**Background**

Families who keep one or two small rabbits or guinea pigs want to house them on the lawn all year. The animals need grass by day, and a dry place to rest off the ground. The product is a two-storey rabbit hutch: a run open to the grass below, two rooms above on a pull-out floor, and a ramp between the storeys. It is sold flat-packed, about 5,000 a year.

**Goals**

- House animals of 5 kg in all, with at least 0.35 m² of lawn inside the walls and 300 mm of headroom in the run and in both rooms, except under the ramp.
- Upstairs, give a light day room and a sleeping room screened from the front, joined by a passage at least 150 mm wide.
- The ramp rises no more than it runs, and is at least 130 mm wide inside.
- The floor comes right out for washing with 3 kg of bedding on it. It needs a pull of 40 N at most, and doesn't fall if let go 450 mm out.
- The floor sags no more than 5 mm under a 5 kg animal.
- Hands reach the run and the sleeping room through openings of at least 200 × 250 mm. Shut doors withstand a 50 N push from inside.

**Constraints**

- Standing size at most 1,050 wide, 700 deep and 1,050 mm high; mass at most 20 kg.
- No packed piece over 950 × 650 × 100 mm. The buyer has a hand screwdriver, and neither drills nor glues.
- With everything shut, no opening to the outside over 15 mm.
- Rain from the eaves falls at least 40 mm clear of the side walls.
- Walls stay whole and doors stay free while wood moisture moves between 8 and 20%.
- Animals gnaw what they reach, so finishes must not harm them.

# The design

## What the animals and the keeper load

The floor carries 5 kg of animal and 3 kg of bedding, about 80 N. An animal leaning on a door gives 50 N at its free edge. The hardest case is the full floor let go 450 mm out, because its weight then hangs in front of the hutch. Weather loads the walls more than the animals do: spruce moves about 0.25% across the grain for each 1% of moisture.

## Run, rooms and ramp in one body

The body is 830 × 560 mm and 814 mm high at the eaves. The run has no floor. The tray's underside is 380 mm up, and a partition divides the storey above it.

| Choice | Taken | Rejected, and why |
|---|---|---|
| Ramp direction | Along the back wall | Front to back: even at 45° it takes 380 of the 524 mm inside depth, splits the lawn and stands behind a door |
| Ramp fixing | To crossbars under the tray | To the tray: it would strike the front rail when the tray is drawn |
| Tray support | Wooden runners, with a guide strip (kicker) above each side | Steel drawer slides: at 13 mm a side they take 22 mm more width than plain 2 mm gaps, and sit beside wet bedding |
| Wall boards | Floating in grooves | Fixed edge to edge: a 374 mm stack moves 374 × 0.25% × 12 = 11 mm and would strain its frame |
| Body | Flat panels screwed to two side frames | Glued up whole: far over the 100 mm packing thickness |

The ramp slopes at 42°, so it rises 0.90 of its run. It lies under a 300 × 190 mm hatch, with its head 5 mm below the tray. Two bearers, 18 × 50 mm, lie just outside the hatch and carry both tray and ramp. With 80 N at mid-span a bearer sees 80 × 758 / 4 / (18 × 50² / 6) = 2 MPa.

## A tray that can be let go

The tray is 790 mm wide between walls 794 mm apart. It weighs about 1.5 kg, so with bedding it is 44 N, centred some 240 mm behind its front. At 450 mm out, that centre hangs 210 mm beyond the front rail, and only 90 mm of tray remains inside. The kickers must hold down 44 × 210 / 90 = 103 N, about 50 N each. They stand 3 mm above the tray's sides, so the tray dips about 2°.

The kickers don't stop a hard pull, which would drop the full tray on someone's feet. So a catch, a turn button 55 mm long, hangs behind the sill and meets a stop on the tray 450 mm out. It overlaps the stop by 11 mm. At its tip, a 100 N pull loads its screw with 100 × 27.5 / 17.5 = 157 N, which is to be tested with the door buttons. The keeper reaches it through the sleeping room's door, and turns it aside to take the tray out or put it in.

The floor sheet is 4 mm thick, and its longest bay is 299 mm, between the front rail and the chamfered top of the first bearer. If a strip 200 mm wide carries the animal, with a stiffness of 6,000 MPa, it sags 50 × 299³ / (48 × 6,000 × 1,067) = 4.3 mm.

## One frame section, and panels that come apart

All frame bars except the gables are 35 × 18 mm. A front or back stile laps 18 mm onto its post. On the window stile, the other 17 mm take the mesh edge and its 16 mm cover strip. Corners are mitred, with 6 mm tenons. Dry dowels locate each panel, and four screws hold it.

Boards are 9 mm thick in 9.5 mm grooves. A floating stack's top board stands 9 mm into an 18 mm groove at 14% moisture. The upper back's boards are nailed to the partition's batten instead, so each has 1.5 mm to swell.

## Doors that stay where they are put

Two surface hinges a door put the pin outside the face, so the doors swing past 180°. Gaps are 2 mm. A wooden turn button overlaps the door's edge by 10 mm and clears it after a quarter turn. A wave washer under it gives friction. At the button's tip, a 50 N push loads its screw with 50 × (10 + 23) / 10 = 165 N.

## Pieces, materials and processes

At 5,000 a year, saws, routers and drilling jigs suit the work, and few sections keep setting short.

| Pieces | Material | Process | What it asks of the shape |
|---|---|---|---|
| Posts, rails, stiles, mullions | Spruce, stained | Saw, rout, jig-drill | One section, one board-groove width, round mortise ends |
| Wall and door boards | Spruce, stained | Saw, rebate, cove | One lap profile |
| Gables, apex blocks | Spruce, stained | Rout to outline | No feather edges |
| Tray rim, runners, bearers, battens, ramp strings and cleats, door and tray stops, turn buttons, tray catch, roof trim | Spruce, stained | Saw, groove or drill | Straight strip |
| Kickers, cover strips | Spruce, painted | Saw; drill the kickers | Straight strip |
| Roof sheets, partition, ramp tread | Plywood | Saw; rout the arch | Stock thickness |
| Tray bottom | Plywood faced with white melamine | Saw, notch, seal edges | Rounded inner corners |
| Knobs | Pine, painted | Turn | Round section |

Bought parts are 35 mm butt hinges, galvanised mesh of 12.7 mm pitch and 1 mm wire, staples, brads, wood screws, wave washers and 6 × 30 mm beech dowels.

## From glue jig to lawn

1. The factory slides boards into their frames, glues the frames, staples on the mesh and covers its edges.
2. It hangs the doors, fits the tray's catch, runners and kickers, glues the dowels into the stiles and bearers, and builds the tray, ramp and roof leaves.
3. The buyer screws the bearers to the ramp and sets them between the side frames, with their dowels dry in the runners.
4. The front and back panels follow. The partition drops into its battens from above.
5. The roof leaves are screwed to the ridge cap, and eight screws hold the roof down.
6. The tray slides in, and the catch is turned down.

## Check against the brief

| Target | Verdict |
|---|---|
| Lawn 0.35 m² | Met: 794 × 524 mm = 0.42 m² |
| Headroom 300 mm | Met: 330 under the bearers, 395 under the upper frames |
| Two rooms, passage 150 mm | Met: 170 mm; a boarded door screens the sleeping room's front, and mesh on two sides lights the day room |
| Ramp | Met: 42°, at most 45° allowed; 154 mm between its sides, at least 130 asked |
| Tray comes right out | Met: 39 mm high in a 47 mm slot, with the catch turned aside |
| Pull 40 N | Missed at the end: with friction at 0.4 it is 18 N at first, passes 40 N about 350 mm out and nears 100 N at 450, unless the keeper lifts the front. Before release, the tray needs rollers where it bears on the front rail and the kickers. Still to be worked out is how they fit an 18 mm rail and the 3 mm under the kickers, and bring friction down to 40 / (147 + 103) = 0.16. The model doesn't have them yet |
| Let go at 450 mm | Met: the kickers hold it. Even if one 3 mm screw takes a kicker's whole 51 N, it presses the 10 mm strip with 51 / (3 × 10) = 1.7 MPa, and spruce bears about 20 |
| Sag 5 mm | To be tested: 4.3 mm worked for the sheet |
| Openings 200 × 250 mm | Met: the smallest is 236 × 317 |
| Door push 50 N | To be tested at the button's screw |
| Standing size | Met: 939 × 612 × 942 mm, within 1,050 × 700 × 1,050 |
| Mass 20 kg | To be tested: estimate 17.5 kg |
| Packing size | Met: the largest piece, the tray, is 830 mm long and 558 mm deep with its knobs, within 950 × 650; the thickest, the ridge cap, is 62 mm, within 100 |
| Screwdriver only | Met: pilot holes are drilled, and no buyer's joint is glued |
| Openings 15 mm | Met: under 12 mm in the mesh, 8 mm over the tray front |
| Eaves 40 mm | Met: 480 × cos 14° − 415 = 51 mm |
| Moisture 8 to 20% | Met by working: a floating stack moves 6 mm either way, with 9 mm available; a nailed board 1.2 mm, with 1.5; a door's free edge, with the frame's swelling counted, (20 + 64 + 17.5) × 0.25% × 6 = 1.5 mm, with a 2 mm gap |
| Safe finishes | To be tested: stain and paint need proof that they are safe to gnaw |

These weak spots stay open:

- The side frames share one pattern, so the sleeping room has a mesh end wall. The partition also stops short of the roof. The room is screened, but not draught-free, and it isn't the dry place the brief asks for when wind drives rain through that mesh. The right side needs boards there instead, which the model doesn't have yet.
- The day room has no door. It is reached by drawing the tray, which leaves a 47 mm slot open, so the animals must be moved first. The instructions have to warn of it.
- The tray's catch holds only when it is turned down. Left aside, it lets a hard pull drop the full tray on someone's feet. It also stands 200 mm off the middle, so a hard pull skews the tray: with 4 mm of play over the 90 − 18 = 72 mm still between the posts, the far side runs 595 × 4 / 72 = 33 mm further out, and about 40 mm in all, because running out shortens its hold. Before release the catch must be made to drop shut by itself, and a second one added left of the middle; how the keeper frees that one is still to be worked out. Neither is drawn yet.
- The roof reaches only 20 mm past the front and back at its barge boards. A rain test must show whether its sheets have to be longer.

design.py (build123d, millimetres) builds the pieces and their assembly, and ends with product, the parts list, where each made piece names the folder of its shop programs. Its other words: bodies: what moves as one, the first standing still; joins: how the copies of a body hold; joints: a tree, each at 0 in the pose drawn; after: joints that move first; holds_by: the pair that keeps a setting, or hand, or load; stops: copies that meet at the end of a range; order: each copy with the way it comes from, and how far; show: about six seconds of the product at work; comes_out: pulls right out; carries: the load of its use; yearly: how many are made in a year; spec: the ratings, loads, sizes and flows of such a product. Part 1 of 2:

FILE: design.py
"""Two-storey rabbit hutch: a run below, and a day room and a sleeping box above a pull-out tray."""
from math import copysign, cos, radians, sin, tan

from build123d import *


# Body
WIDTH, DEPTH, EAVES = 830, 560, 814
FLOOR, SILL = 380, 427  # lower and upper edge of the tray's slot
BAR, THICK = 35, 18  # section of all frames; edges that sanding eases are drawn sharp
SIDE, INSIDE, STOREY = DEPTH - 2 * THICK, WIDTH - 2 * THICK, EAVES - SILL
MULLION_X = 115

# Joinery
FIT, RELIEF = 0.2, 1  # play across and along a joint
SLIP = 0.5  # play of a board or sheet in its groove
TENON, TENON_SIZE, TENON_ROOT = 6, 18, 3.5  # thickness, width and length, root radius
RAIL_TENON = 21  # width on a side's middle rail, before the groove is cut
GROOVE, TOP_GROOVE = 8, 18  # depth; the deep one is over a stack of floating boards
SEAT, TOP_SEAT = BAR - GROOVE, BAR - TOP_GROOVE  # from a frame's outer edge to the floor of its groove
HAUNCH = SEAT - TENON_SIZE
DOWEL, DOWEL_LENGTH, DOWEL_IN_FACE, DOWEL_PITCH = 6, 30, 12, 16
SCREW_FROM_END = 48
PANEL_SCREW, BUTTON_SCREW, HINGE_SCREW = (3.5, 40), (3.5, 30), (2.5, 16)  # diameter, length
FRAME_SCREW, ROOF_SCREW, RIDGE_SCREW, KICKER_SCREW = (3.5, 32), (3, 25), (3, 20), (3, 25)
PILOT = {2.5: 1.7, 3: 2, 3.5: 2.4}
BRAD, BRAD_HEAD, SHORT_BRAD, STRIP_BRAD, MIDDLE_BRAD, LONG_BRAD = 1.2, 2, 16, 20, 25, 40  # diameters of shank and head; lengths
PUNCHED = 1  # the brads of the roof's trim lie so far under its surface

# Doors
GAP = 2
RUN_DOOR = (WIDTH - 3 * BAR) / 2 - 2 * GAP, FLOOR - 2 * (BAR + GAP)  # width, height
BOX_DOOR = RUN_DOOR[0] - MULLION_X, STOREY - 2 * (BAR + GAP)
HINGE, LEAF, LEAF_THICK = 35, 11, 1  # stock butt hinge
KNUCKLE, PIN = 2, 1  # radii
HINGE_HOLE, HINGE_HOLE_PITCH = 7, 23  # from the pin, and along it
RUN_HINGES, BOX_HINGES = 208, 176  # from hinge to hinge
HINGE_X, SWING = WIDTH / 2 - BAR - GAP / 2, 186
BUTTON, BUTTON_HEEL, BUTTON_OFFSET = (33, 12, 21), 10, 6.5  # its screw stands off the mullion's middle
RUN_BUTTON_Z = {-1: 200, 1: 244}  # left, right
WASHER, WASHER_BORE, WASHER_THICK = 9, 4.3, 0.5  # DIN 137 wave washer that keeps a button set
STOP = 60, 12, 60  # behind both run doors, and over the tips of their buttons' screws

# Cladding
BOARD, LAP = 9, 7
LAP_PLAY = 0.5  # between a board's lip and the tongue behind it, so that nailing can't pinch the lap
COVE, COVE_FLAT = 10, 3
SWELL = TOP_GROOVE / 2  # at 14% of moisture a floating stack fills half of its top groove, and it stays in it from 7 to 22%
SPACED = 1.5  # room to swell over each nailed board
COVER, DOOR_COVER = 80, 61
SIDE_FIRST, BACK_FIRST, DOOR_FIRST = 71, 40, 73  # cover of the lowest board
WALL_BOARDS, DOOR_BOARDS = 3, 2  # between the lowest and the top one
SIDE_LAST, BACK_LAST = (SILL - SEAT - TOP_SEAT - SWELL - first - WALL_BOARDS * COVER for first in (SIDE_FIRST, BACK_FIRST))
GABLE_LAST = STOREY - SEAT - 2 * SPACED - BACK_FIRST - WALL_BOARDS * (COVER + SPACED)
DOOR_LAST = BOX_DOOR[1] - SEAT - TOP_SEAT - SWELL - DOOR_FIRST - DOOR_BOARDS * DOOR_COVER

# Mesh
MESH, WIRE, MESH_THICK = 12.7, 1, 1.8
MESH_LIFT = 4.5  # keeps the side mesh's lowest wire and its staples behind the kicker
SIDE_WINDOW = SIDE - 2 * BAR, STOREY - BAR + 2 * MESH_LIFT
FRONT_WINDOW = (WIDTH - 3 * BAR) / 2 + MULLION_X, STOREY - 2 * BAR
DOOR_WINDOW = RUN_DOOR[0] - 2 * BAR, RUN_DOOR[1] - 2 * BAR
STRIP, STRIP_THICK = 16, 5  # covers the stapled edges
STAPLE, STAPLE_CROWN, STAPLE_WIRE, STAPLE_EVERY = 16, 4, 0.8, 3

# Tray
PULLED, SIDE_PLAY, TOP_PLAY = 222, 2, 3
TRAY_WIDTH, TRAY_DEPTH = INSIDE - 2 * SIDE_PLAY, DEPTH - THICK - GAP
TRAY_SHEET, RIM, RIM_HEIGHT, KERB = 4, 12, 27, 15
TRAY_BACK_Y = TRAY_DEPTH - RIM
HATCH_X, HATCH_WIDTH, HATCH_DEPTH = -42, 300, 190
HATCH_Y = TRAY_BACK_Y - RIM / 2 - HATCH_DEPTH
HATCH_CORNER = 4
FRONT_BRADS, SIDE_BRADS, BACK_BRADS = (120, 360), (90, 270, 450), (220, 340)  # up through the bottom
CORNER_BRADS = RIM_HEIGHT / 4, 3 * RIM_HEIGHT / 4
KNOB_X, KNOB_Z = 275, (BAR - TRAY_SHEET) / 2
KNOB, KNOB_HEAD, KNOB_FOOT, KNOB_RIM, KNOB_COLLAR = 18, 28, 19, 6, 4
KICKER, KICKER_THICK = SILL - FLOOR - TRAY_SHEET - RIM_HEIGHT - TOP_PLAY, 10  # section of the guide strip over each of the tray's sides
KICKER_SCREW_X, KICKER_SCREW_Z = (-210, -70, 70, 210), 7  # through the mesh's lowest cells, so far under the rail's top
HELD, CATCH_LENGTH, CATCH_X = 450, 55, 200  # how far out the catch holds the tray, its length, and its place behind the sill
TRAY_STOP_LENGTH = TRAY_BACK_Y - RIM / 2 - HELD - THICK - WASHER_THICK - BUTTON[1]  # from the tray's back to the catch

# Partition
PLY = 6
PARTITION_X, PARTITION_Z = 127, 438
ARCH_Y, ARCH_WIDTH, ARCH_JAMB, ARCH_RISE = 208, 170, 145, 50
BATTEN_Y, BATTEN_Z = (THICK, DEPTH - (THICK + BOARD + SLIP) / 2), SILL + (STOREY - BAR) / 2  # on the mullion and on the back boards
BATTEN, BATTEN_EDGE = 30, 13  # width, and from the groove's middle to the edge beside the window's strip
BATTEN_BRADS = -120, -60, 0, 60, 120  # clear of the button's screw
PARTITION_LENGTH, PARTITION_HEIGHT = BATTEN_Y[1] - BATTEN_Y[0] - 2 * (THICK - GROOVE + RELIEF), 334
BATTEN_GROOVE = PARTITION_Z - BATTEN_Z + RELIEF, (STOREY - BAR) / 2, PLY + SLIP, THICK - GROOVE

# Ramp: it fills the depth of the shut tray's hatch, so that both bearers lie outside the opening
RAMP_X, RAMP_Y, RAMP_ANGLE, STRING = 198, HATCH_Y + HATCH_DEPTH / 2, 42, 28  # foot, middle, slope, depth of its sides
RAMP_LENGTH, RAMP_WIDTH, TREAD_LENGTH, TREAD_Z = 560, HATCH_DEPTH, 540, 9
CLEATS, CLEAT_PITCH = 6, 85
RAMP_SCREW_Z, RAMP_SCREW_DROPS = 21, (22, 39)  # above a string's lower edge, and under the tray; two, so that it can't swing
RAMP_SCREW_X = [(RAMP_SCREW_Z * cos(radians(RAMP_ANGLE)) - FLOOR + drop) / sin(radians(RAMP_ANGLE)) for drop in RAMP_SCREW_DROPS]
BEARER, BEARER_HEIGHT, LEAD_IN = INSIDE - 2 * THICK, 50, 3  # length, height, and the chamfer that the tray rides up on
BEARER_Y = RAMP_Y - (RAMP_WIDTH + THICK) / 2, RAMP_Y + (RAMP_WIDTH + THICK) / 2

# Roof
PITCH, SLOPE, VERGE = 14, 480, 14  # angle, length of a leaf, overhang of its sheet at the gables
RISE = WIDTH / 2 * tan(radians(PITCH))
BARGE, BARGE_THICK, BARGE_LIP = 22, 12, 6
CAP, BLOCK_HEIGHT, BLOCK_THICK = 37, 62, 12
ROOF_SCREW_X = 100, 360  # from the ridge
RIDGE_SCREW_Y = -220, 0, 220  # up through the sheets into the cap
BARGE_BRADS = -180, 0, 180

# Places: in a wall, x runs along it from the middle, and -y points out of the hutch
BOTH = (-1, 1)
X, Y, Z = Vector(1, 0, 0), Vector(0, 1, 0), Vector(0, 0, 1)
TURN, FLIP = Rot(0, 0, 180), Rot(0, 180, 0)
FRONT, BACK = Pos(0, THICK / 2), Pos(0, DEPTH - THICK / 2) * TURN
LEFT, RIGHT = SIDES = [Pos(s * (WIDTH - THICK) / 2, DEPTH / 2) * Rot(0, 0, 90 * s) for s in BOTH]
RIDGE = Pos(0, DEPTH / 2, EAVES + RISE)
ROOFS = [RIDGE * turn * Rot(0, PITCH, 0) for turn in (TURN, Pos())]
RAMP = Pos(RAMP_X, RAMP_Y) * Rot(0, RAMP_ANGLE, 0)
TRAY = Pos(0, -PULLED, FLOOR + TRAY_SHEET)
ON, UNDER = (Align.CENTER, Align.CENTER, Align.MIN), (Align.CENTER, Align.CENTER, Align.MAX)


# Features. A frame's bar lies along x, with its outer edge at z = 0 and its outer face toward -y.

def slab(plane, outline, thickness):
    with BuildSketch(plane) as sketch:
        Polygon(*outline, align=None)
    extrude(sketch.sketch, thickness / 2, both=True)


def facing(points, normal):
    return [Plane(point, z_dir=normal).location for point in points]


def pilots(points, normal, screw, through):
    """Pilot holes for screws that have already passed through so much."""
    with Locations(facing(points, normal)):
        Hole(PILOT[screw[0]] / 2, screw[1] - through + RELIEF)


def countersinks(points, normal, screw):
    with Locations(facing(points, normal)):
        CounterSinkHole((screw[0] + FIT) / 2, screw[0], counter_sink_angle=90)


def dowel_holes(points, normal, depth):
    with Locations(facing(points, normal)):
        Hole(DOWEL / 2, depth + RELIEF)


def slot(start, end, width, floor):
    """A round-ended slot in a bar's inner edge."""
    with BuildSketch(Plane(((start + end) / 2, 0, floor))) as sketch:
        SlotCenterToCenter(end - start, width)
    extrude(sketch.sketch, BAR, mode=Mode.SUBTRACT)


def groove(length, stop=None, floor=SEAT):
    """The sizes of the slot that takes the boards."""
    return -length / 2, (stop or length) - length / 2, BOARD + SLIP, floor


def top_groove(length):
    """In a mitred rail the deep groove ends with the boards, and spares the mortises."""
    return groove(length - 2 * SEAT, floor=TOP_SEAT)


def mortise(x):
    half = TENON_SIZE / 2 + TENON_ROOT
    return x - half, x + half, TENON + FIT, BAR - TENON_SIZE - RELIEF


def mitre_mortises(length):
    long = SEAT + RELIEF
    return [(x, x + long, TENON + FIT, HAUNCH - RELIEF) for x in (-length / 2, length / 2 - long)]


def mitred_bar(length):
    slab(Plane.XZ, [(-length / 2, 0), (length / 2, 0), (length / 2 - BAR, BAR), (BAR - length / 2, BAR)], THICK)


def panel_screws(length):
    return [(s * (length / 2 - SCREW_FROM_END), -THICK / 2, THICK / 2) for s in BOTH]


def hinge_screws(pitch, z):
    return [((a * pitch + b * HINGE_HOLE_PITCH) / 2, -THICK / 2, z) for a in BOTH for b in BOTH]


# Families of pieces

def plain(length, width, height, align=ON):
    with BuildPart() as piece:
        Box(length, width, height, align=align)
    return piece.part


def strip(length):
    return plain(STRIP, STRIP_THICK, length, Align.CENTER)


def mortised(length, *slots):
    """A bar with a mortise in each mitre."""
    with BuildPart() as piece:
        mitred_bar(length)
        for sizes in (*mitre_mortises(length), *slots):
            slot(*sizes)
    return piece.part


def tenoned(length, grooved=False, screwed=False, hinges=None, square_end=0):
    """A bar with a tenon on each mitre. A screwed one is a panel's stile, which lies on a post."""
    with BuildPart() as piece:
        mitred_bar(length)
        with Locations((0, 0, HAUNCH)):
            Box(length - 2 * HAUNCH, TENON, TENON_SIZE, align=ON)
        if square_end:
            with Locations((square_end * (length - BAR) / 2, 0)):
                Box(BAR, THICK, BAR, align=ON)
        if grooved:
            slot(*groove(length))
        if screwed:
            countersinks(panel_screws(length), -Y, PANEL_SCREW)
            dowel_holes([(0, THICK / 2, THICK / 2)], Y, DOWEL_IN_FACE)
        if hinges:
            edge = HINGE_HOLE - GAP / 2
            if screwed:
                pilots(hinge_screws(hinges, BAR - edge), -Y, HINGE_SCREW, LEAF_THICK)
            else:  # a door's pilots go through, so that its stile serves with either face out
                with Locations(facing(hinge_screws(hinges, edge), -Y)):
                    Hole(PILOT[HINGE_SCREW[0]] / 2)
    return piece.part


def crossbar(span, tenon=TENON_SIZE, buttons=()):
    """A bar with square shoulders that divides a frame of this span."""
    length = span - 2 * BAR
    with BuildPart() as piece:
        Box(length, THICK, BAR, align=ON)
        with BuildSketch(Plane.XZ) as tenons:
            with Locations((0, BAR / 2)):
                Rectangle(length, BAR)
                Rectangle(length + 2 * TENON_SIZE, tenon)
            fillet(tenons.vertices().sort_by_distance((0, BAR / 2))[:4], TENON_ROOT)
        extrude(amount=TENON / 2, both=True)
        for x, side in buttons:
            pilots([(x, -THICK / 2, BAR / 2 - side * BUTTON_OFFSET)], -Y, BUTTON_SCREW, BUTTON[1] + WASHER_THICK)
    return piece.part


RAIL_MORTISE = [SILL - EAVES / 2 - z for z in (TOP_SEAT, (BAR - RAIL_TENON) / 2 - TENON_ROOT)]  # takes the middle rail
POST_SLOTS = groove(EAVES, stop=SILL - TOP_SEAT), (*RAIL_MORTISE, TENON + FIT, BAR - TENON_SIZE - RELIEF)


def post(lower_panel, inside):
    """The foot is toward -x."""
    with BuildPart() as piece:
        add(mortised(EAVES, *POST_SLOTS))
        for middle, length in ((lower_panel - EAVES) / 2, lower_panel), (SILL / 2, STOREY):
            pilots([(middle + x, 0, 0) for x, _, _ in panel_screws(length)], -Z, PANEL_SCREW, THICK)
            dowel_holes([(middle, 0, 0)], -Z, DOWEL_LENGTH - DOWEL_IN_FACE)
        pilots([(FLOOR - (BAR + EAVES) / 2, inside * THICK / 2, BAR / 2)], inside * Y, FRAME_SCREW, THICK)
    return piece.part


def gable(*slots):
    """Lies like a rail, so with its apex down."""
    with BuildPart() as piece:
        add(mortised(WIDTH, *slots))
        slab(Plane.XZ, [(-WIDTH / 2, 0), (0, -RISE), (WIDTH / 2, 0)], THICK)
        run, fall = cos(radians(PITCH)), sin(radians(PITCH))
        for s in BOTH:
            pilots([(s * d * run, 0, d * fall - RISE) for d in ROOF_SCREW_X], (s * fall, 0, -run), ROOF_SCREW, PLY)
    return piece.part


def board(span, cover, rebate=True, tongue=True):
    """Coved shiplap for a frame of this span."""
    length = span - 2 * SEAT - RELIEF
    with BuildPart() as piece:
        with BuildSketch(Plane.YZ):
            Rectangle(BOARD, cover + LAP * tongue, align=(Align.CENTER, Align.MIN))
            if rebate:
                with Locations((-LAP_PLAY, 0)):
                    Rectangle(BOARD, LAP, align=Align.MIN, mode=Mode.SUBTRACT)
            if tongue:
                with Locations((-COVE, cover + LAP)):
                    SlotCenterToCenter(2 * (LAP + COVE_FLAT), 2 * COVE, rotation=90, mode=Mode.SUBTRACT)
        extrude(amount=length / 2, both=True)
    return piece.part


def string(inside):
    """A side of the ramp, cut level at both ends."""
    skew = STRING / tan(radians(RAMP_ANGLE))
    with BuildPart() as piece:
        slab(Plane.XZ, [(-RAMP_LENGTH, 0), (0, 0), (skew, STRING), (skew - RAMP_LENGTH, STRING)], THICK)
        with Locations((0, inside * THICK / 2, TREAD_Z + SLIP / 2)):
            Box(2 * RAMP_LENGTH, 2 * GROOVE, BOARD + SLIP, mode=Mode.SUBTRACT)
        pilots([(x, -inside * THICK / 2, RAMP_SCREW_Z) for x in RAMP_SCREW_X], -inside * Y, FRAME_SCREW, THICK)
    return piece.part


# Sides: the right one is like the left
def make_front_left_post(): return post(FLOOR, 1)
def make_front_right_post(): return post(FLOOR, -1)
def make_back_left_post(): return post(SILL, -1)
def make_back_right_post(): return post(SILL, 1)
def make_side_top_rail(): return tenoned(SIDE)
def make_side_bottom_rail(): return tenoned(SIDE, grooved=True)
def make_side_bottom_board(): return board(SIDE, SIDE_FIRST, rebate=False)
def make_side_board(): return board(SIDE, COVER)
def make_side_top_board(): return board(SIDE, SIDE_LAST, tongue=False)
def make_side_strip(): return strip(SIDE_WINDOW[1])
def make_side_rail_strip(): return strip(SIDE_WINDOW[0] + 2 * STRIP)


def make_side_middle_rail():
    with BuildPart() as piece:
        add(crossbar(SIDE, RAIL_TENON))
        slot(*groove(SIDE, floor=TOP_SEAT))
        pilots([(x, THICK / 2, KICKER_SCREW_Z) for x in KICKER_SCREW_X], Y, KICKER_SCREW, KICKER_THICK + MESH_THICK)
    return piece.part


KICKER_HOLES = [(x, KICKER_THICK / 2, -KICKER_SCREW_Z) for x in KICKER_SCREW_X]


def make_kicker():
    """It clamps the mesh's lower edge and keeps the drawn tray from tipping."""
    half = (SIDE - RELIEF) / 2
    with BuildPart() as piece:
        slab(Plane.XZ, [(half, 0), (-half, 0), (KICKER - half, -KICKER), (half - KICKER, -KICKER)], KICKER_THICK)  # its bevels lead the tray in
        countersinks(KICKER_HOLES, Y, KICKER_SCREW)
        mirror(about=Plane.XZ, mode=Mode.INTERSECT)  # countersunk on both faces, to serve either way round
    return piece.part


# Fronts
def make_front_rail(): return mortised(WIDTH, mortise(0))
def make_run_stile(): return tenoned(FLOOR, screwed=True, hinges=RUN_HINGES)
def make_run_mullion(): return crossbar(FLOOR, buttons=[(z - FLOOR / 2, s) for s, z in RUN_BUTTON_Z.items()])
def make_window_stile(): return tenoned(STOREY, screwed=True)
def make_box_stile(): return tenoned(STOREY, screwed=True, hinges=BOX_HINGES)
def make_box_mullion(): return crossbar(STOREY, buttons=[(0, 1)])
def make_front_gable(): return gable(mortise(-MULLION_X))
def make_window_strip(): return strip(FRONT_WINDOW[1])
def make_window_rail_strip(): return strip(FRONT_WINDOW[0] + 2 * STRIP)
def make_door_stop(): return plain(*STOP, Align.CENTER)


def make_sill():
    with BuildPart() as piece:
        add(mortised(WIDTH, mortise(MULLION_X)))
        pilots([(CATCH_X, THICK / 2, BAR / 2)], Y, KICKER_SCREW, BUTTON[1] + WASHER_THICK)  # for the tray's catch
    return piece.part


# Backs
def make_back_rail(): return mortised(WIDTH, groove(WIDTH))
def make_back_top_rail(): return mortised(WIDTH, top_groove(WIDTH))
def make_lower_back_stile(): return tenoned(SILL, grooved=True, screwed=True)
def make_back_left_stile(): return tenoned(STOREY, grooved=True, screwed=True, square_end=-1)
def make_back_right_stile(): return tenoned(STOREY, grooved=True, screwed=True, square_end=1)
def make_back_gable(): return gable(groove(WIDTH))
def make_back_bottom_board(): return board(WIDTH, BACK_FIRST, rebate=False)
def make_back_board(): return board(WIDTH, COVER)
def make_back_top_board(): return board(WIDTH, BACK_LAST, tongue=False)
def make_gable_board(): return board(WIDTH, GABLE_LAST, tongue=False)


# Doors
def make_run_door_rail(): return mortised(RUN_DOOR[0])
def make_run_door_stile(): return tenoned(RUN_DOOR[1])
def make_run_door_hinge_stile(): return tenoned(RUN_DOOR[1], hinges=RUN_HINGES)
def make_door_strip(): return strip(DOOR_WINDOW[1])
def make_door_rail_strip(): return strip(DOOR_WINDOW[0] + 2 * STRIP)
def make_box_door_rail(): return mortised(BOX_DOOR[0], groove(BOX_DOOR[0]))
def make_box_door_top_rail(): return mortised(BOX_DOOR[0], top_groove(BOX_DOOR[0]))
def make_box_door_stile(): return tenoned(BOX_DOOR[1], grooved=True)
def make_box_door_hinge_stile(): return tenoned(BOX_DOOR[1], grooved=True, hinges=BOX_HINGES)
def make_door_bottom_board(): return board(BOX_DOOR[0], DOOR_FIRST, rebate=False)
def make_door_board(): return board(BOX_DOOR[0], DOOR_COVER)
def make_door_top_board(): return board(BOX_DOOR[0], DOOR_LAST, tongue=False)


def button(length, screw):
    with BuildPart() as piece:
        with Locations((-BUTTON_HEEL, 0)):
            Box(length, *BUTTON[1:], align=(Align.MIN, Align.MAX, Align.CENTER))
        countersinks([(0, -BUTTON[1], 0)], -Y, screw)
    return piece.part


def make_turn_button(): return button(BUTTON[0], BUTTON_SCREW)
def make_tray_catch(): return button(CATCH_LENGTH, KICKER_SCREW)


# Partition: it drops from above into the grooves of two battens, and the front one is also the box door's stop
def make_batten():
    with BuildPart() as piece:
        with Locations((0, BATTEN / 2 - BATTEN_EDGE)):
            Box(STOREY - BAR, BATTEN, THICK, align=ON)
        slot(*BATTEN_GROOVE)
    return piece.part


def make_partition():
    near, far = ARCH_Y - ARCH_WIDTH / 2, ARCH_Y + ARCH_WIDTH / 2
    with BuildPart() as piece:
        with BuildSketch(Plane.YZ):
            with Locations((sum(BATTEN_Y) / 2, 0)):
                Rectangle(PARTITION_LENGTH, PARTITION_HEIGHT, align=(Align.CENTER, Align.MIN))
            with BuildLine():
                Polyline((near, ARCH_JAMB), (near, 0), (far, 0), (far, ARCH_JAMB))
                ThreePointArc((far, ARCH_JAMB), (ARCH_Y, ARCH_JAMB + ARCH_RISE), (near, ARCH_JAMB))
            make_face(mode=Mode.SUBTRACT)
        extrude(amount=PLY / 2, both=True)
    return piece.part


# Ramp, and the frame that carries it and the tray
def make_front_string(): return string(1)
def make_back_string(): return string(-1)
def make_tread(): return plain(TREAD_LENGTH, RAMP_WIDTH - 2 * (THICK - GROOVE) - RELIEF, BOARD, Align.CENTER)

def make_cleat(): return plain(KERB, RAMP_WIDTH - 2 * (THICK + RELIEF), RIM)


def runner_screws(inside):
    return [(inside * THICK / 2, s * (SIDE - BAR) / 2, 0) for s in BOTH]


def bearer_dowels(end):
    return [(end * BEARER / 2, 0, (s * DOWEL_PITCH - BAR) / 2) for s in BOTH]


def ramp_screws(face):
    return [((RAMP * Pos(x, 0, RAMP_SCREW_Z)).position.X, face * THICK / 2, -drop) for x, drop in zip(RAMP_SCREW_X, RAMP_SCREW_DROPS)]


def runner(inside):
    with BuildPart() as piece:
        Box(THICK, SIDE - RELIEF, BAR)
        countersinks(runner_screws(inside), inside * X, FRAME_SCREW)
        dowel_holes([(inside * THICK / 2, y - DEPTH / 2, s * DOWEL_PITCH / 2) for y in BEARER_Y for s in BOTH], inside * X, DOWEL_IN_FACE)
    return piece.part


def make_left_runner(): return runner(1)
def make_right_runner(): return runner(-1)


def make_bearer():
    with BuildPart() as piece:
        Box(BEARER, THICK, BEARER_HEIGHT, align=UNDER)
        chamfer(piece.edges().filter_by(Axis.X), LEAD_IN)
        for end in BOTH:
            dowel_holes(bearer_dowels(end), end * X, DOWEL_LENGTH - DOWEL_IN_FACE)
        countersinks(ramp_screws(-1), -Y, FRAME_SCREW)
        mirror(about=Plane.XZ, mode=Mode.INTERSECT)  # countersunk on both faces, to serve in front or behind
    return piece.part


# Tray
def make_tray_side(): return plain(RIM, TRAY_DEPTH - THICK, RIM_HEIGHT)

def make_tray_back(): return plain(TRAY_WIDTH - 2 * RIM, RIM, RIM_HEIGHT)
def make_long_kerb(): return plain(HATCH_WIDTH + 2 * RIM, RIM, KERB)
def make_short_kerb(): return plain(RIM, HATCH_DEPTH, KERB)
def make_tray_stop(): return plain(RIM, TRAY_STOP_LENGTH, RIM_HEIGHT)


def make_tray_front():
    with BuildPart() as piece:
        Box(WIDTH, THICK, BAR, align=ON)
        countersinks([(s * KNOB_X, THICK / 2, KNOB_Z) for s in BOTH], Y, FRAME_SCREW)
    return piece.part


def make_tray_bottom():
    with BuildPart() as piece:
        with BuildSketch():
            Rectangle(TRAY_WIDTH, TRAY_DEPTH, align=(Align.CENTER, Align.MIN))
            with Locations((HATCH_X, TRAY_DEPTH)):
                RectangleRounded(HATCH_WIDTH, 2 * (TRAY_DEPTH - HATCH_Y), HATCH_CORNER, mode=Mode.SUBTRACT)
        extrude(amount=-TRAY_SHEET)
    return piece.part


def make_knob():
    foot, head, neck = KNOB_FOOT / 2, (KNOB_HEAD - KNOB_RIM) / 2, KNOB - KNOB_RIM
    with BuildPart() as piece:
        with BuildSketch(Plane.XZ):
            with BuildLine():
                Polyline((head, KNOB), (0, KNOB), (0, 0), (foot, 0), (foot, KNOB_COLLAR))
                TangentArc((foot, KNOB_COLLAR), (foot, neck), tangent=(-1, 0))
                Line((foot, neck), (head, neck))
                TangentArc((head, neck), (head, KNOB), tangent=(1, 0))
            make_face()
        revolve(axis=Axis.Z)
        pilots([(0, 0, 0)], -Z, FRAME_SCREW, THICK)
    return piece.part


# Roof: x runs down the slope from the ridge, and z = 0 is the sheet's underside
ROOF_HOLES = [(x, s * (DEPTH - THICK) / 2, PLY) for x in ROOF_SCREW_X for s in BOTH]
RIDGE_HOLES = [(CAP / 2, y, 0) for y in RIDGE_SCREW_Y]
CAP_SECTION = [(-PLY * tan(radians(PITCH)), PLY), (CAP, PLY), (CAP, PLY + THICK), (-(PLY + THICK) * tan(radians(PITCH)), PLY + THICK)]


def make_roof_sheet():
    with BuildPart() as piece:
        Box(SLOPE, DEPTH + 2 * VERGE, PLY, align=(Align.MIN, Align.CENTER, Align.MIN))
        countersinks(ROOF_HOLES, Z, ROOF_SCREW)
        countersinks(RIDGE_HOLES, -Z, RIDGE_SCREW)
    return piece.part


def make_barge_board():
    with BuildPart() as piece:
        with Locations((0, 0, -BARGE_LIP)):
            Box(SLOPE - CAP, BARGE_THICK, BARGE, align=ON)
        with Locations((0, BARGE_THICK / 2, PLY / 2)):
            Box(SLOPE - CAP, BARGE_THICK, PLY + SLIP, mode=Mode.SUBTRACT)
    return piece.part


def make_ridge_board():
    with BuildPart() as piece:
        slab(Plane.XZ, CAP_SECTION, DEPTH + 2 * VERGE)
        pilots([(x, y, PLY) for x, y, _ in RIDGE_HOLES], -Z, RIDGE_SCREW, PLY)
    return piece.part


def make_apex_block():
    """Its top follows the ridge boards, and its sides are square to the slopes."""
    top = (PLY + THICK) / cos(radians(PITCH))
    x, _, z = Vector(CAP, 0, PLY + THICK).rotate(Axis.Y, PITCH)
    low = top - BLOCK_HEIGHT
    foot = x - (z - low) * tan(radians(PITCH))
    with BuildPart() as piece:
        slab(Plane.XZ, [(-foot, low), (foot, low), (x, z), (0, top), (-x, z)], BLOCK_THICK)
    return piece.part


# Bought parts
def wires(opening):
    """Where the wires lie across an opening: the mesh laps the frame by about one cell."""
    cells = round(opening / MESH) + 2
    return [(i - cells / 2) * MESH for i in range(cells + 1)]


def make_mesh(window):  # one sheet, welded at every crossing; its wires are drawn as single rods
    xs, zs = map(wires, window)
    with BuildPart() as level:
        with Locations([(0, WIRE / 2, z) for z in zs]):
            Cylinder(WIRE / 2, 2 * xs[-1] + WIRE, rotation=(0, 90, 0))
    with BuildPart() as upright:
        with Locations([(x, MESH_THICK - WIRE / 2) for x in xs]):
            Cylinder(WIRE / 2, 2 * zs[-1] + WIRE)
    return Compound([*level.solids(), *upright.solids()])


def make_dowel():  # its glue flutes are left off
    with BuildPart() as piece:
        with Locations((0, 0, DOWEL_IN_FACE)):
            Cylinder(DOWEL / 2, DOWEL_LENGTH, align=UNDER)
        chamfer(piece.edges().filter_by(GeomType.CIRCLE), RELIEF)
    return piece.part


def make_wave_washer():  # drawn flat; the screw is set to leave it some of its wave
    with BuildPart() as piece:
        Cylinder(WASHER / 2, WASHER_THICK, align=ON)
        Hole(WASHER_BORE / 2)
    return piece.part


def make_staple():
    with BuildPart() as piece:
        Box(STAPLE_WIRE, STAPLE_CROWN, STAPLE, align=UNDER)
        with Locations((0, 0, -STAPLE_WIRE)):
            Box(STAPLE_WIRE, STAPLE_CROWN - 2 * STAPLE_WIRE, STAPLE, align=UNDER, mode=Mode.SUBTRACT)
    return piece.part


def make_brad(length):
    with BuildPart() as piece:
        Cylinder(BRAD / 2, length, align=UNDER)
        Cylinder(BRAD_HEAD / 2, BRAD, align=UNDER)
    return piece.part


def make_screw(d, length):
    with BuildPart() as piece:
        with BuildSketch(Plane.XZ):
            Polygon((0, 0), (0, -length), (d / 2, 1.2 * d - length), (d / 2, -d / 2), (d, 0), align=None)
        revolve(axis=Axis.Z)
        for plane in Plane.XZ, Plane.YZ:  # cross recess
            with BuildSketch(plane):
                Polygon((-0.6 * d, 0), (0, -0.6 * d), (0.6 * d, 0), align=None)
            extrude(amount=d / 8, both=True, mode=Mode.SUBTRACT)
    return piece.part


def hinge_holes(side):
    return [(side * HINGE_HOLE, KNUCKLE - HINGE_SCREW[0] / 2, s * HINGE_HOLE_PITCH / 2) for s in BOTH]


def make_hinge_leaf(side):
    """About the pin's axis. The frame's leaf (side -1) has three knuckles and the pin, the door's has two."""
    step = HINGE / 5
    with BuildPart() as piece:
        with Locations((side * LEAF / 2, KNUCKLE - LEAF_THICK / 2)):
            Box(LEAF, LEAF_THICK, HINGE)
        Cylinder(KNUCKLE, HINGE)
        with Locations([(0, 0, i * step) for i in ((-1, 1) if side < 0 else (-2, 0, 2))]):
            Box(2 * KNUCKLE + FIT, 2 * KNUCKLE, step + FIT, mode=Mode.SUBTRACT)
        if side < 0:
            Cylinder(PIN - FIT / 4, HINGE)
        else:
            Cylinder(PIN, HINGE, mode=Mode.SUBTRACT)
        countersinks(hinge_holes(side), -Y, HINGE_SCREW)
    return piece.part


# Places of the copies
def stiles(middle, width):
    return [middle * Pos(s * width / 2, 0) * Rot(0, -90 * s, 0) for s in BOTH]


def rails(middle, height):
    return [middle * turn * Pos(0, 0, -height / 2) for turn in (Pos(), FLIP)]


def courses(foot, first, cover, count):
    """The lowest board, those between, and the top one."""
    return [foot] + [foot * Pos(0, 0, first + i * cover) for i in range(count + 1)]


def driven(places, points, normal):
    """Places of fasteners at these points of a face, on each copy."""
    return [place * spot for place in places for spot in facing(points, normal)]


def strips(places, window):
    return [p * Pos(s * (window[0] + STRIP) / 2, MESH_THICK + STRIP_THICK / 2) for p in places for s in BOTH]


def rail_strips(places, window):
    """Below and above; a side has its kicker below."""
    both = strips([p * Rot(0, -90, 0) for p in places], window[::-1])
    return both[1::2] if window == SIDE_WINDOW else both


def strip_brads(places, window):
    level, upright = ([(0, STRIP_THICK / 2, along[i] + MESH / 2) for i in (2, len(along) // 2 - 1, -4)] for along in map(wires, window))
    return [brad for p in places for brad in driven(strips([p], window), upright, Y) + driven(rail_strips([p], window), level, Y)]


def staples(places, window):
    """Along all four edges, each over a level wire and tight against an upright one."""
    (xs, zs), crown, spaced = map(wires, window), WIRE + STAPLE_WIRE, slice(STAPLE_EVERY, -STAPLE_EVERY, STAPLE_EVERY)
    crossings = [(x, zs[end]) for x in xs[spaced] for end in (0, -1)] + [(xs[end], z) for z in zs[spaced] for end in (0, -1)]
    return [p * Pos(x - copysign(crown / 2, x), crown, z) * Rot(-90, 0, 0) for p in places for x, z in crossings]


LOWER, UPPER = FRONT * Pos(0, 0, FLOOR / 2), FRONT * Pos(0, 0, SILL + STOREY / 2)
LOWER_BACK, UPPER_BACK = BACK * Pos(0, 0, SILL / 2), BACK * Pos(0, 0, SILL + STOREY / 2)
POST, MULLION = Pos(SIDE / 2, 0, EAVES / 2) * Rot(0, -90, 0), Pos(BAR / 2, 0) * Rot(0, -90, 0)
RUN_DOORS = [LOWER * turn * Pos(-(WIDTH - BAR) / 4, 0) for turn in (Pos(), FLIP)]  # each hangs on its -x side
BOX = UPPER * FLIP * Pos(BAR + GAP + (BOX_DOOR[0] - WIDTH) / 2, 0)
HINGES = [wall * Pos(-HINGE_X, -THICK / 2 - KNUCKLE, s * pitch / 2)
          for wall, pitch in ((LOWER, RUN_HINGES), (LOWER * FLIP, RUN_HINGES), (UPPER * FLIP, BOX_HINGES)) for s in BOTH]
BUTTONS = [Pos(-BUTTON_OFFSET, -WASHER_THICK, RUN_BUTTON_Z[-1]) * FLIP, Pos(BUTTON_OFFSET, -WASHER_THICK, RUN_BUTTON_Z[1]),
           Pos(MULLION_X + BUTTON_OFFSET, -WASHER_THICK, SILL + STOREY / 2)]
RUN_STOP = FRONT * Pos(0, (THICK + STOP[1]) / 2, sum(RUN_BUTTON_Z.values()) / 2)
CATCH = Pos(CATCH_X, THICK + WASHER_THICK, SILL + BAR / 2) * TURN * FLIP  # drawn turned aside, as when the tray slides in
BATTENS = [Plane((PARTITION_X, y, BATTEN_Z), x_dir=Z, z_dir=-s * Y).location for y, s in zip(BATTEN_Y, BOTH)]
SIDE_COURSES = [courses(side * Pos(0, 0, SEAT), SIDE_FIRST, COVER, WALL_BOARDS) for side in SIDES]
# The upper back's boards bear with their inner faces alone, on the grooves' inner lips and on the batten
BACK_COURSES = [courses(BACK * Pos(0, y, z), BACK_FIRST + room, COVER + room, WALL_BOARDS) for y, z, room in ((0, SEAT, 0), (SLIP / 2, SILL, SPACED))]
DOOR_COURSES = courses(BOX * FLIP * Pos(0, 0, SEAT - BOX_DOOR[1] / 2), DOOR_FIRST, DOOR_COVER, DOOR_BOARDS)
SIDE_MESH = [side * Pos(0, THICK / 2, SILL + SIDE_WINDOW[1] / 2) for side in SIDES], SIDE_WINDOW
DOOR_MESH = [door * Pos(0, THICK / 2) for door in RUN_DOORS], DOOR_WINDOW
WINDOW_MESH = [UPPER * Pos(BAR + (FRONT_WINDOW[0] - WIDTH) / 2, THICK / 2)], FRONT_WINDOW
MESHES = SIDE_MESH, DOOR_MESH, WINDOW_MESH
PANEL_STILES = [(stile, high) for wall, high in ((LOWER, FLOOR), (UPPER, STOREY), (LOWER_BACK, SILL), (UPPER_BACK, STOREY)) for stile in stiles(wall, WIDTH)]
RUNNERS = [Pos(s * (INSIDE - THICK) / 2, DEPTH / 2, FLOOR - BAR / 2) for s in BOTH]
KICKERS = [side * Pos(0, (THICK + KICKER_THICK) / 2 + MESH_THICK, SILL) for side in SIDES]
BEARERS = [Pos(0, y, FLOOR) for y in BEARER_Y]
CLEAT_PLACES = [RAMP * Pos((i - (CLEATS - 1) / 2) * CLEAT_PITCH - TREAD_LENGTH / 2, 0, TREAD_Z + BOARD / 2) for i in range(CLEATS)]
TRAY_SIDES = [TRAY * Pos(s * (TRAY_WIDTH - RIM) / 2, (TRAY_DEPTH + THICK) / 2) for s in BOTH]
LONG_KERB = TRAY * Pos(HATCH_X, HATCH_Y - RIM / 2)
SHORT_KERBS = [TRAY * Pos(HATCH_X + s * (HATCH_WIDTH + RIM) / 2, HATCH_Y + HATCH_DEPTH / 2) for s in BOTH]
TRAY_STOP = TRAY * Pos(CATCH_X, TRAY_BACK_Y - (RIM + TRAY_STOP_LENGTH) / 2)
BOTTOM_BRADS = [(s * x, y, -TRAY_SHEET) for s in BOTH for x, y in (
    *[(x, THICK / 2) for x in FRONT_BRADS], *[((TRAY_WIDTH - RIM) / 2, y) for y in SIDE_BRADS], *[(x, TRAY_BACK_Y) for x in BACK_BRADS])]
BARGES = [roof * Pos((SLOPE + CAP) / 2, 0) * turn * Pos(0, -DEPTH / 2 - VERGE) for roof in ROOFS for turn in (Pos(), TURN)]
BLOCKS = [RIDGE * turn * Pos(0, -(DEPTH + BLOCK_THICK) / 2 - VERGE) for turn in (Pos(), TURN)]

if __name__ == "__main__":
    frame_screw, dowel = make_screw(*FRAME_SCREW), make_dowel()
    short_brad, brad, long_brad = map(make_brad, (SHORT_BRAD, MIDDLE_BRAD, LONG_BRAD))
    assembly = Compound(children=[
        LEFT * POST * make_front_left_post(),  # Front left post
        RIGHT * TURN * POST * make_front_right_post(),  # Front right post
        LEFT * TURN * POST * make_back_left_post(),  # Back left post
        RIGHT * POST * make_back_right_post(),  # Back right post
        *SIDES * make_side_bottom_rail(),  # Side bottom rail
        *[side * Pos(0, 0, SILL) * FLIP for side in SIDES] * make_side_middle_rail(),  # Side middle rail
        *[side * Pos(0, 0, EAVES) * FLIP for side in SIDES] * make_side_top_rail(),  # Side top rail
        *[c[0] for c in SIDE_COURSES] * make_side_bottom_board(),  # Side bottom board
        *[p for c in SIDE_COURSES for p in c[1:-1]] * make_side_board(),  # Side board
        *[c[-1] for c in SIDE_COURSES] * make_side_top_board(),  # Side top board
        *rails(LOWER, FLOOR) * make_front_rail(),  # Front rail
        *stiles(LOWER, WIDTH) * make_run_stile(),  # Run stile
        LOWER * MULLION * make_run_mullion(),  # Run mullion
        rails(UPPER, STOREY)[0] * make_sill(),  # Sill
        rails(UPPER, STOREY)[1] * make_front_gable(),  # Front gable
        stiles(UPPER, WIDTH)[0] * make_window_stile(),  # Window stile
        stiles(UPPER, WIDTH)[1] * make_box_stile(),  # Box stile
        UPPER * Pos(MULLION_X, 0) * MULLION * make_box_mullion(),  # Box mullion
        RUN_STOP * make_door_stop(),  # Door stop
        rails(LOWER_BACK, SILL)[0] * make_back_rail(),  # Back rail
        rails(LOWER_BACK, SILL)[1] * make_back_top_rail(),  # Back top rail
        *stiles(LOWER_BACK, WIDTH) * make_lower_back_stile(),  # Lower back stile
        stiles(UPPER_BACK, WIDTH)[0] * make_back_right_stile(),  # Back right stile
        stiles(UPPER_BACK, WIDTH)[1] * make_back_left_stile(),  # Back left stile
        rails(UPPER_BACK, STOREY)[1] * make_back_gable(),  # Back gable
        *[c[0] for c in BACK_COURSES] * make_back_bottom_board(),  # Back bottom board
        *[p for c in BACK_COURSES for p in c[1:-1]] * make_back_board(),  # Back board
        BACK_COURSES[0][-1] * make_back_top_board(),  # Back top board
        BACK_COURSES[1][-1] * make_gable_board(),  # Gable board
        *[p for door in RUN_DOORS for p in rails(door, RUN_DOOR[1])] * make_run_door_rail(),  # Run door rail
        *[stiles(door, RUN_DOOR[0])[0] for door in RUN_DOORS] * make_run_door_hinge_stile(),  # Run door hinge stile
        *[stiles(door, RUN_DOOR[0])[1] for door in RUN_DOORS] * make_run_door_stile(),  # Run door stile
        rails(BOX, BOX_DOOR[1])[1] * make_box_door_rail(),  # Box door rail
        rails(BOX, BOX_DOOR[1])[0] * make_box_door_top_rail(),  # Box door top rail
        stiles(BOX, BOX_DOOR[0])[0] * make_box_door_hinge_stile(),  # Box door hinge stile
        stiles(BOX, BOX_DOOR[0])[1] * make_box_door_stile(),  # Box door stile
        DOOR_COURSES[0] * make_door_bottom_board(),  # Door bottom board
        *DOOR_COURSES[1:-1] * make_door_board(),  # Door board
        DOOR_COURSES[-1] * make_door_top_board(),  # Door top board
        *BUTTONS * make_turn_button(),  # Turn button
        CATCH * make_tray_catch(),  # Tray catch
        *HINGES * make_hinge_leaf(-1),  # Hinge frame leaf
        *HINGES * make_hinge_leaf(1),  # Hinge door leaf
        *SIDE_MESH[0] * make_mesh(SIDE_WINDOW),  # Side mesh
        *DOOR_MESH[0] * make_mesh(DOOR_WINDOW),  # Door mesh
        *WINDOW_MESH[0] * make_mesh(FRONT_WINDOW),  # Window mesh
        *strips(*SIDE_MESH) * make_side_strip(),  # Side strip
        *strips(*DOOR_MESH) * make_door_strip(),  # Door strip
        *strips(*WINDOW_MESH) * make_window_strip(),  # Window strip
        *rail_strips(*SIDE_MESH) * make_side_rail_strip(),  # Side rail strip
        *rail_strips(*DOOR_MESH) * make_door_rail_strip(),  # Door rail strip
        *rail_strips(*WINDOW_MESH) * make_window_rail_strip(),  # Window rail strip
        *BATTENS * make_batten(),  # Batten
        Pos(PARTITION_X, 0, PARTITION_Z) * make_partition(),  # Partition
        RUNNERS[0] * make_left_runner(),  # Left runner
        RUNNERS[1] * make_right_runner(),  # Right runner
        *BEARERS * make_bearer(),  # Bearer
        *KICKERS * make_kicker(),  # Kicker
        RAMP * Pos(0, (THICK - RAMP_WIDTH) / 2) * make_front_string(),  # Front string
        RAMP * Pos(0, (RAMP_WIDTH - THICK) / 2) * make_back_string(),  # Back string
        RAMP * Pos(-TREAD_LENGTH / 2, 0, TREAD_Z) * make_tread(),  # Tread
        *CLEAT_PLACES * make_cleat(),  # Cleat
        TRAY * make_tray_bottom(),  # Tray bottom
        TRAY * Pos(0, THICK / 2) * make_tray_front(),  # Tray front
        *TRAY_SIDES * make_tray_side(),  # Tray side
        TRAY * Pos(0, TRAY_BACK_Y) * make_tray_back(),  # Tray back
        LONG_KERB * make_long_kerb(),  # Long kerb
        *SHORT_KERBS * make_short_kerb(),  # Short kerb
        TRAY_STOP * make_tray_stop(),  # Tray stop
        *driven([TRAY], [(s * KNOB_X, 0, KNOB_Z) for s in BOTH], -Y) * make_knob(),  # Knob
        *ROOFS * make_roof_sheet(),  # Roof sheet
        *BARGES * make_barge_board(),  # Barge board
        *ROOFS * make_ridge_board(),  # Ridge board
        *BLOCKS * make_apex_block(),  # Apex block
        *driven([stile for stile, _ in PANEL_STILES], [(0, THICK / 2, THICK / 2)], -Y) * dowel,  # Panel dowel
        *[p for end in BOTH for p in driven(BEARERS, bearer_dowels(end), end * X)] * dowel,  # Bearer dowel
        *[p for stile, high in PANEL_STILES for p in driven([stile], panel_screws(high), -Y)] * make_screw(*PANEL_SCREW),  # Panel screw
        *[p for side in BOTH for p in driven(HINGES, hinge_holes(side), -Y)] * make_screw(*HINGE_SCREW),  # Hinge screw
        *driven(BUTTONS, [(0, -BUTTON[1], 0)], -Y) * make_screw(*BUTTON_SCREW),  # Button screw
        *driven([CATCH], [(0, -BUTTON[1], 0)], -Y) * make_screw(*KICKER_SCREW),  # Catch screw

        *driven([*BUTTONS, CATCH], [(0, 0, 0)], Y) * make_wave_washer(),  # Wave washer
        *driven(ROOFS, ROOF_HOLES, Z) * make_screw(*ROOF_SCREW),  # Roof screw
        *driven(ROOFS, RIDGE_HOLES, -Z) * make_screw(*RIDGE_SCREW),  # Ridge screw
        *driven([TRAY], [(s * KNOB_X, THICK, KNOB_Z) for s in BOTH], Y) * frame_screw,  # Knob screw
        *[p for r, s in zip(RUNNERS, BOTH) for p in driven([r], runner_screws(-s), -s * X)] * frame_screw,  # Runner screw
        *driven(KICKERS, KICKER_HOLES, Y) * make_screw(*KICKER_SCREW),  # Kicker screw
        *[p for b, s in zip(BEARERS, BOTH) for p in driven([b], ramp_screws(s), s * Y)] * frame_screw,  # Ramp screw
        *[p for mesh in MESHES for p in staples(*mesh)] * make_staple(),  # Staple
        *[p for mesh in MESHES for p in strip_brads(*mesh)] * make_brad(STRIP_BRAD),  # Strip brad
        *driven(CLEAT_PLACES, [(0, s * RAMP_WIDTH / 4, -BOARD) for s in BOTH], -Z) * short_brad,  # Cleat brad
        *(driven([LONG_KERB], [(s * HATCH_WIDTH / 3, 0, -TRAY_SHEET) for s in BOTH], -Z)
          + driven(SHORT_KERBS, [(0, s * HATCH_DEPTH / 3, -TRAY_SHEET) for s in BOTH], -Z)
          + driven([TRAY_STOP], [(0, s * TRAY_STOP_LENGTH / 4, -TRAY_SHEET) for s in BOTH], -Z)) * short_brad,  # Kerb brad
        *driven([TRAY], BOTTOM_BRADS, -Z) * brad,  # Bottom brad
        *(driven([TRAY], [(s * (TRAY_WIDTH - RIM) / 2, 0, z) for s in BOTH for z in CORNER_BRADS], -Y)
          + [p for s in BOTH for p in driven([TRAY], [(s * TRAY_WIDTH / 2, TRAY_BACK_Y, z) for z in CORNER_BRADS], s * X)]) * long_brad,  # Corner brad
        *driven([RUN_STOP], [(s * BAR / 4, STOP[1] / 2, 0) for s in BOTH], Y) * brad,  # Stop brad
        *(driven(BATTENS[:1], [(x, -BATTEN / 4, THICK) for x in BATTEN_BRADS], Z)
          + driven(BACK_COURSES[1], [(BATTEN / 4 - PARTITION_X, -BOARD / 2, BACK_FIRST / 2)], -Y)) * brad,  # Batten brad
        *driven(BARGES, [(x, PUNCHED - BARGE_THICK / 2, PLY / 2) for x in BARGE_BRADS], -Y) * brad,  # Barge brad

        *driven(BLOCKS, [(s * CAP / 2, PUNCHED - BLOCK_THICK / 2, THICK / 2) for s in BOTH], -Y) * long_brad,  # Block brad
    ])


# Names, joins and order of assembly
def lot(name, count=1, i=0):
    """The names of the i-th lot of so many copies."""
    return [f"{name}-{i * count + k + 1}" for k in range(count)]


def put(names, way=Z, travel=60):
    return {"put": names, "from": list(way), "travel": travel}


def group(name, *steps):
    return {"group": name, "steps": list(steps)}


def members(built):
    return [name for step in built["steps"] for name in step["put"]]


def glued(these, those):
    return [[a, b, "glue"] for a in these for b in those]


def boarded(names, way, travel):
    return [put([name], way, travel) for name in names]


def meshed(kind, i, k, way):
    """The i-th mesh of its kind, and the k-th of all."""
    def share(name, pattern):
        counts = [len(pattern([place], window)) for places, window in MESHES for place in places]
        return lot(name, sum(counts[:k + 1]))[-counts[k]:]
    return [put(names, way) for names in (lot(f"{kind} mesh", 1, i), share("Staple", staples), lot(f"{kind} strip", 2, i),
                                          lot(f"{kind} rail strip", 1 if kind == "Side" else 2, i), share("Strip brad", strip_brads))]


def hung(i):
    """The i-th door, with its hinges and its button."""
    hinges = map(list, zip(lot("Hinge frame leaf", 2, i), lot("Hinge door leaf", 2, i)))
    button = [lot(name, 1, i) for name in ("Wave washer", "Turn button", "Button screw")]
    return [put(names, -Y) for names in (["@" + DOORS[i]["group"]], *hinges, lot("Hinge screw", 4, i) + lot("Hinge screw", 4, i + 3), *button)]


HANDS = list(enumerate(("left", "right")))
# These boards float in their grooves, each on the one below, free to swell
STACKS = [lot(f"{kind} bottom board", 1, i) + lot(f"{kind} board", count, i) + lot(f"{kind} top board", 1, i)
          for kind, count, i in (("Side", WALL_BOARDS, 0), ("Side", WALL_BOARDS, 1), ("Back", WALL_BOARDS, 0), ("Door", DOOR_BOARDS, 0))]
DOORS = [*[group(f"{hand} door", put(lot("Run door rail", 1, 2 * i)), put(lot("Run door stile", 1, i) + lot("Run door hinge stile", 1, i), -BOTH[i] * Z),
                 put(lot("Run door rail", 1, 2 * i + 1), -BOTH[i] * Z), *meshed("Door", i, i + 2, Y)) for i, hand in HANDS],
         group("box door", put(["Box door rail-1"]), put(["Box door stile-1", "Box door hinge stile-1"]),
               *boarded(STACKS[3], Z, STOREY), put(["Box door top rail-1"]))]
TRAY_BUILT = group("tray", put(["Tray bottom-1"]), put(["Tray front-1", "Tray back-1", "Long kerb-1"]), put(lot("Tray side", 2) + lot("Short kerb", 2) + ["Tray stop-1"]),
                   put(lot("Corner brad", 4), -Y), put(lot("Corner brad", 2, 2), -X), put(lot("Corner brad", 2, 3), X),
                   put(lot("Bottom brad", len(BOTTOM_BRADS)) + lot("Kerb brad", 8), -Z), put(lot("Knob", 2), -Y), put(lot("Knob screw", 2), Y))
UPPER_STILES, BACK_STILES = ["Window stile-1", "Box mullion-1", "Box stile-1"], ["Back left stile-1", "Back right stile-1"]
SIDE_RAILS = [[f"Side {level} rail-{i + 1}" for level in ("bottom", "middle", "top")] for i, _ in HANDS]
STAINED = """Front left post, Front right post, Back left post, Back right post, Side bottom rail, Side middle rail, Side top rail,
    Side bottom board, Side board, Side top board, Front rail, Run stile, Run mullion, Sill, Front gable, Window stile, Box stile, Box mullion,
    Door stop, Back rail, Back top rail, Lower back stile, Back left stile, Back right stile, Back gable, Back bottom board, Back board,
    Back top board, Gable board, Run door rail, Run door stile, Run door hinge stile, Box door rail, Box door top rail, Box door stile, Box door hinge stile,
    Door bottom board, Door board, Door top board, Turn button, Tray catch, Batten, Left runner, Right runner, Bearer, Front string, Back string, Cleat,
    Tray front, Tray side, Tray back, Long kerb, Short kerb, Tray stop, Barge board, Ridge board, Apex block"""
MADE = [(STAINED, "spruce", "#e0862a stained spruce"),
        ("Side strip, Door strip, Window strip, Side rail strip, Door rail strip, Window rail strip, Kicker", "spruce", "white paint"),
        ("Knob", "pine", "#fbcb14 paint"), ("Tray bottom", "plywood", "white plastic"),
        ("Roof sheet", "plywood", "white paint"), ("Partition", "plywood", "#dfae62 plywood"), ("Tread", "plywood", "#e0862a stained plywood")]
BOUGHT = [("Panel screw", "WOOD %gx%g" % PANEL_SCREW), ("Hinge screw", "WOOD %gx%g" % HINGE_SCREW), ("Wave washer", "DIN137 M4"),
          ("Button screw", "WOOD %gx%g" % BUTTON_SCREW), ("Roof screw", "WOOD %gx%g" % ROOF_SCREW),
          ("Ridge screw", "WOOD %gx%g" % RIDGE_SCREW), ("Kicker screw, Catch screw", "WOOD %gx%g" % KICKER_SCREW),
          ("Knob screw, Runner screw, Ramp screw", "WOOD %gx%g" % FRAME_SCREW),
          ("Cleat brad, Kerb brad", f"galvanised brad nail {BRAD} x {SHORT_BRAD}"), ("Strip brad", f"galvanised brad nail {BRAD} x {STRIP_BRAD}"),
          ("Bottom brad, Stop brad, Batten brad, Barge brad", f"galvanised brad nail {BRAD} x {MIDDLE_BRAD}"),
          ("Corner brad, Block brad", f"galvanised brad nail {BRAD} x {LONG_BRAD}"),
          ("Staple", f"galvanised staple {STAPLE_CROWN} x {STAPLE}"),
          ("Hinge frame leaf, Hinge door leaf", f"zinc-plated butt hinge {HINGE} x {2 * LEAF}"),
          *[(f"{kind} mesh", f"galvanised welded wire mesh {MESH} x {WIRE}, {len(wires(w)) - 1} x {len(wires(h)) - 1} cells")
            for kind, (_, (w, h)) in zip(("Side", "Door", "Window"), MESHES)]]

product = {
    "name": "Two-storey rabbit hutch",
    "yearly": 5000,
    "pieces": {**{name: {"folder": name.lower().replace(" ", "_"), "material": material, "finish": finish}
                  for names, material, finish in MADE for name in map(str.strip, names.split(","))},
               **{name: {"bought": bought, "finish": "white paint" if name == "Roof screw" else "zinc steel"} for names, bought in BOUGHT for name in names.split(", ")},
               **{name: {"bought": f"wooden dowel {DOWEL} x {DOWEL_LENGTH}", "material": "beech", "finish": "beech"} for name in ("Panel dowel", "Bearer dowel")}},
    "bodies": {"hutch": ["Front left post-1"], "tray": members(TRAY_BUILT),
               **{door["group"]: members(door) + lot("Hinge door leaf", 2, i) + lot("Hinge screw", 4, i + 3) for i, door in enumerate(DOORS)},
               **{door["group"] + " button": lot("Turn button", 1, i) for i, door in enumerate(DOORS)}, "tray catch": ["Tray catch-1"]},
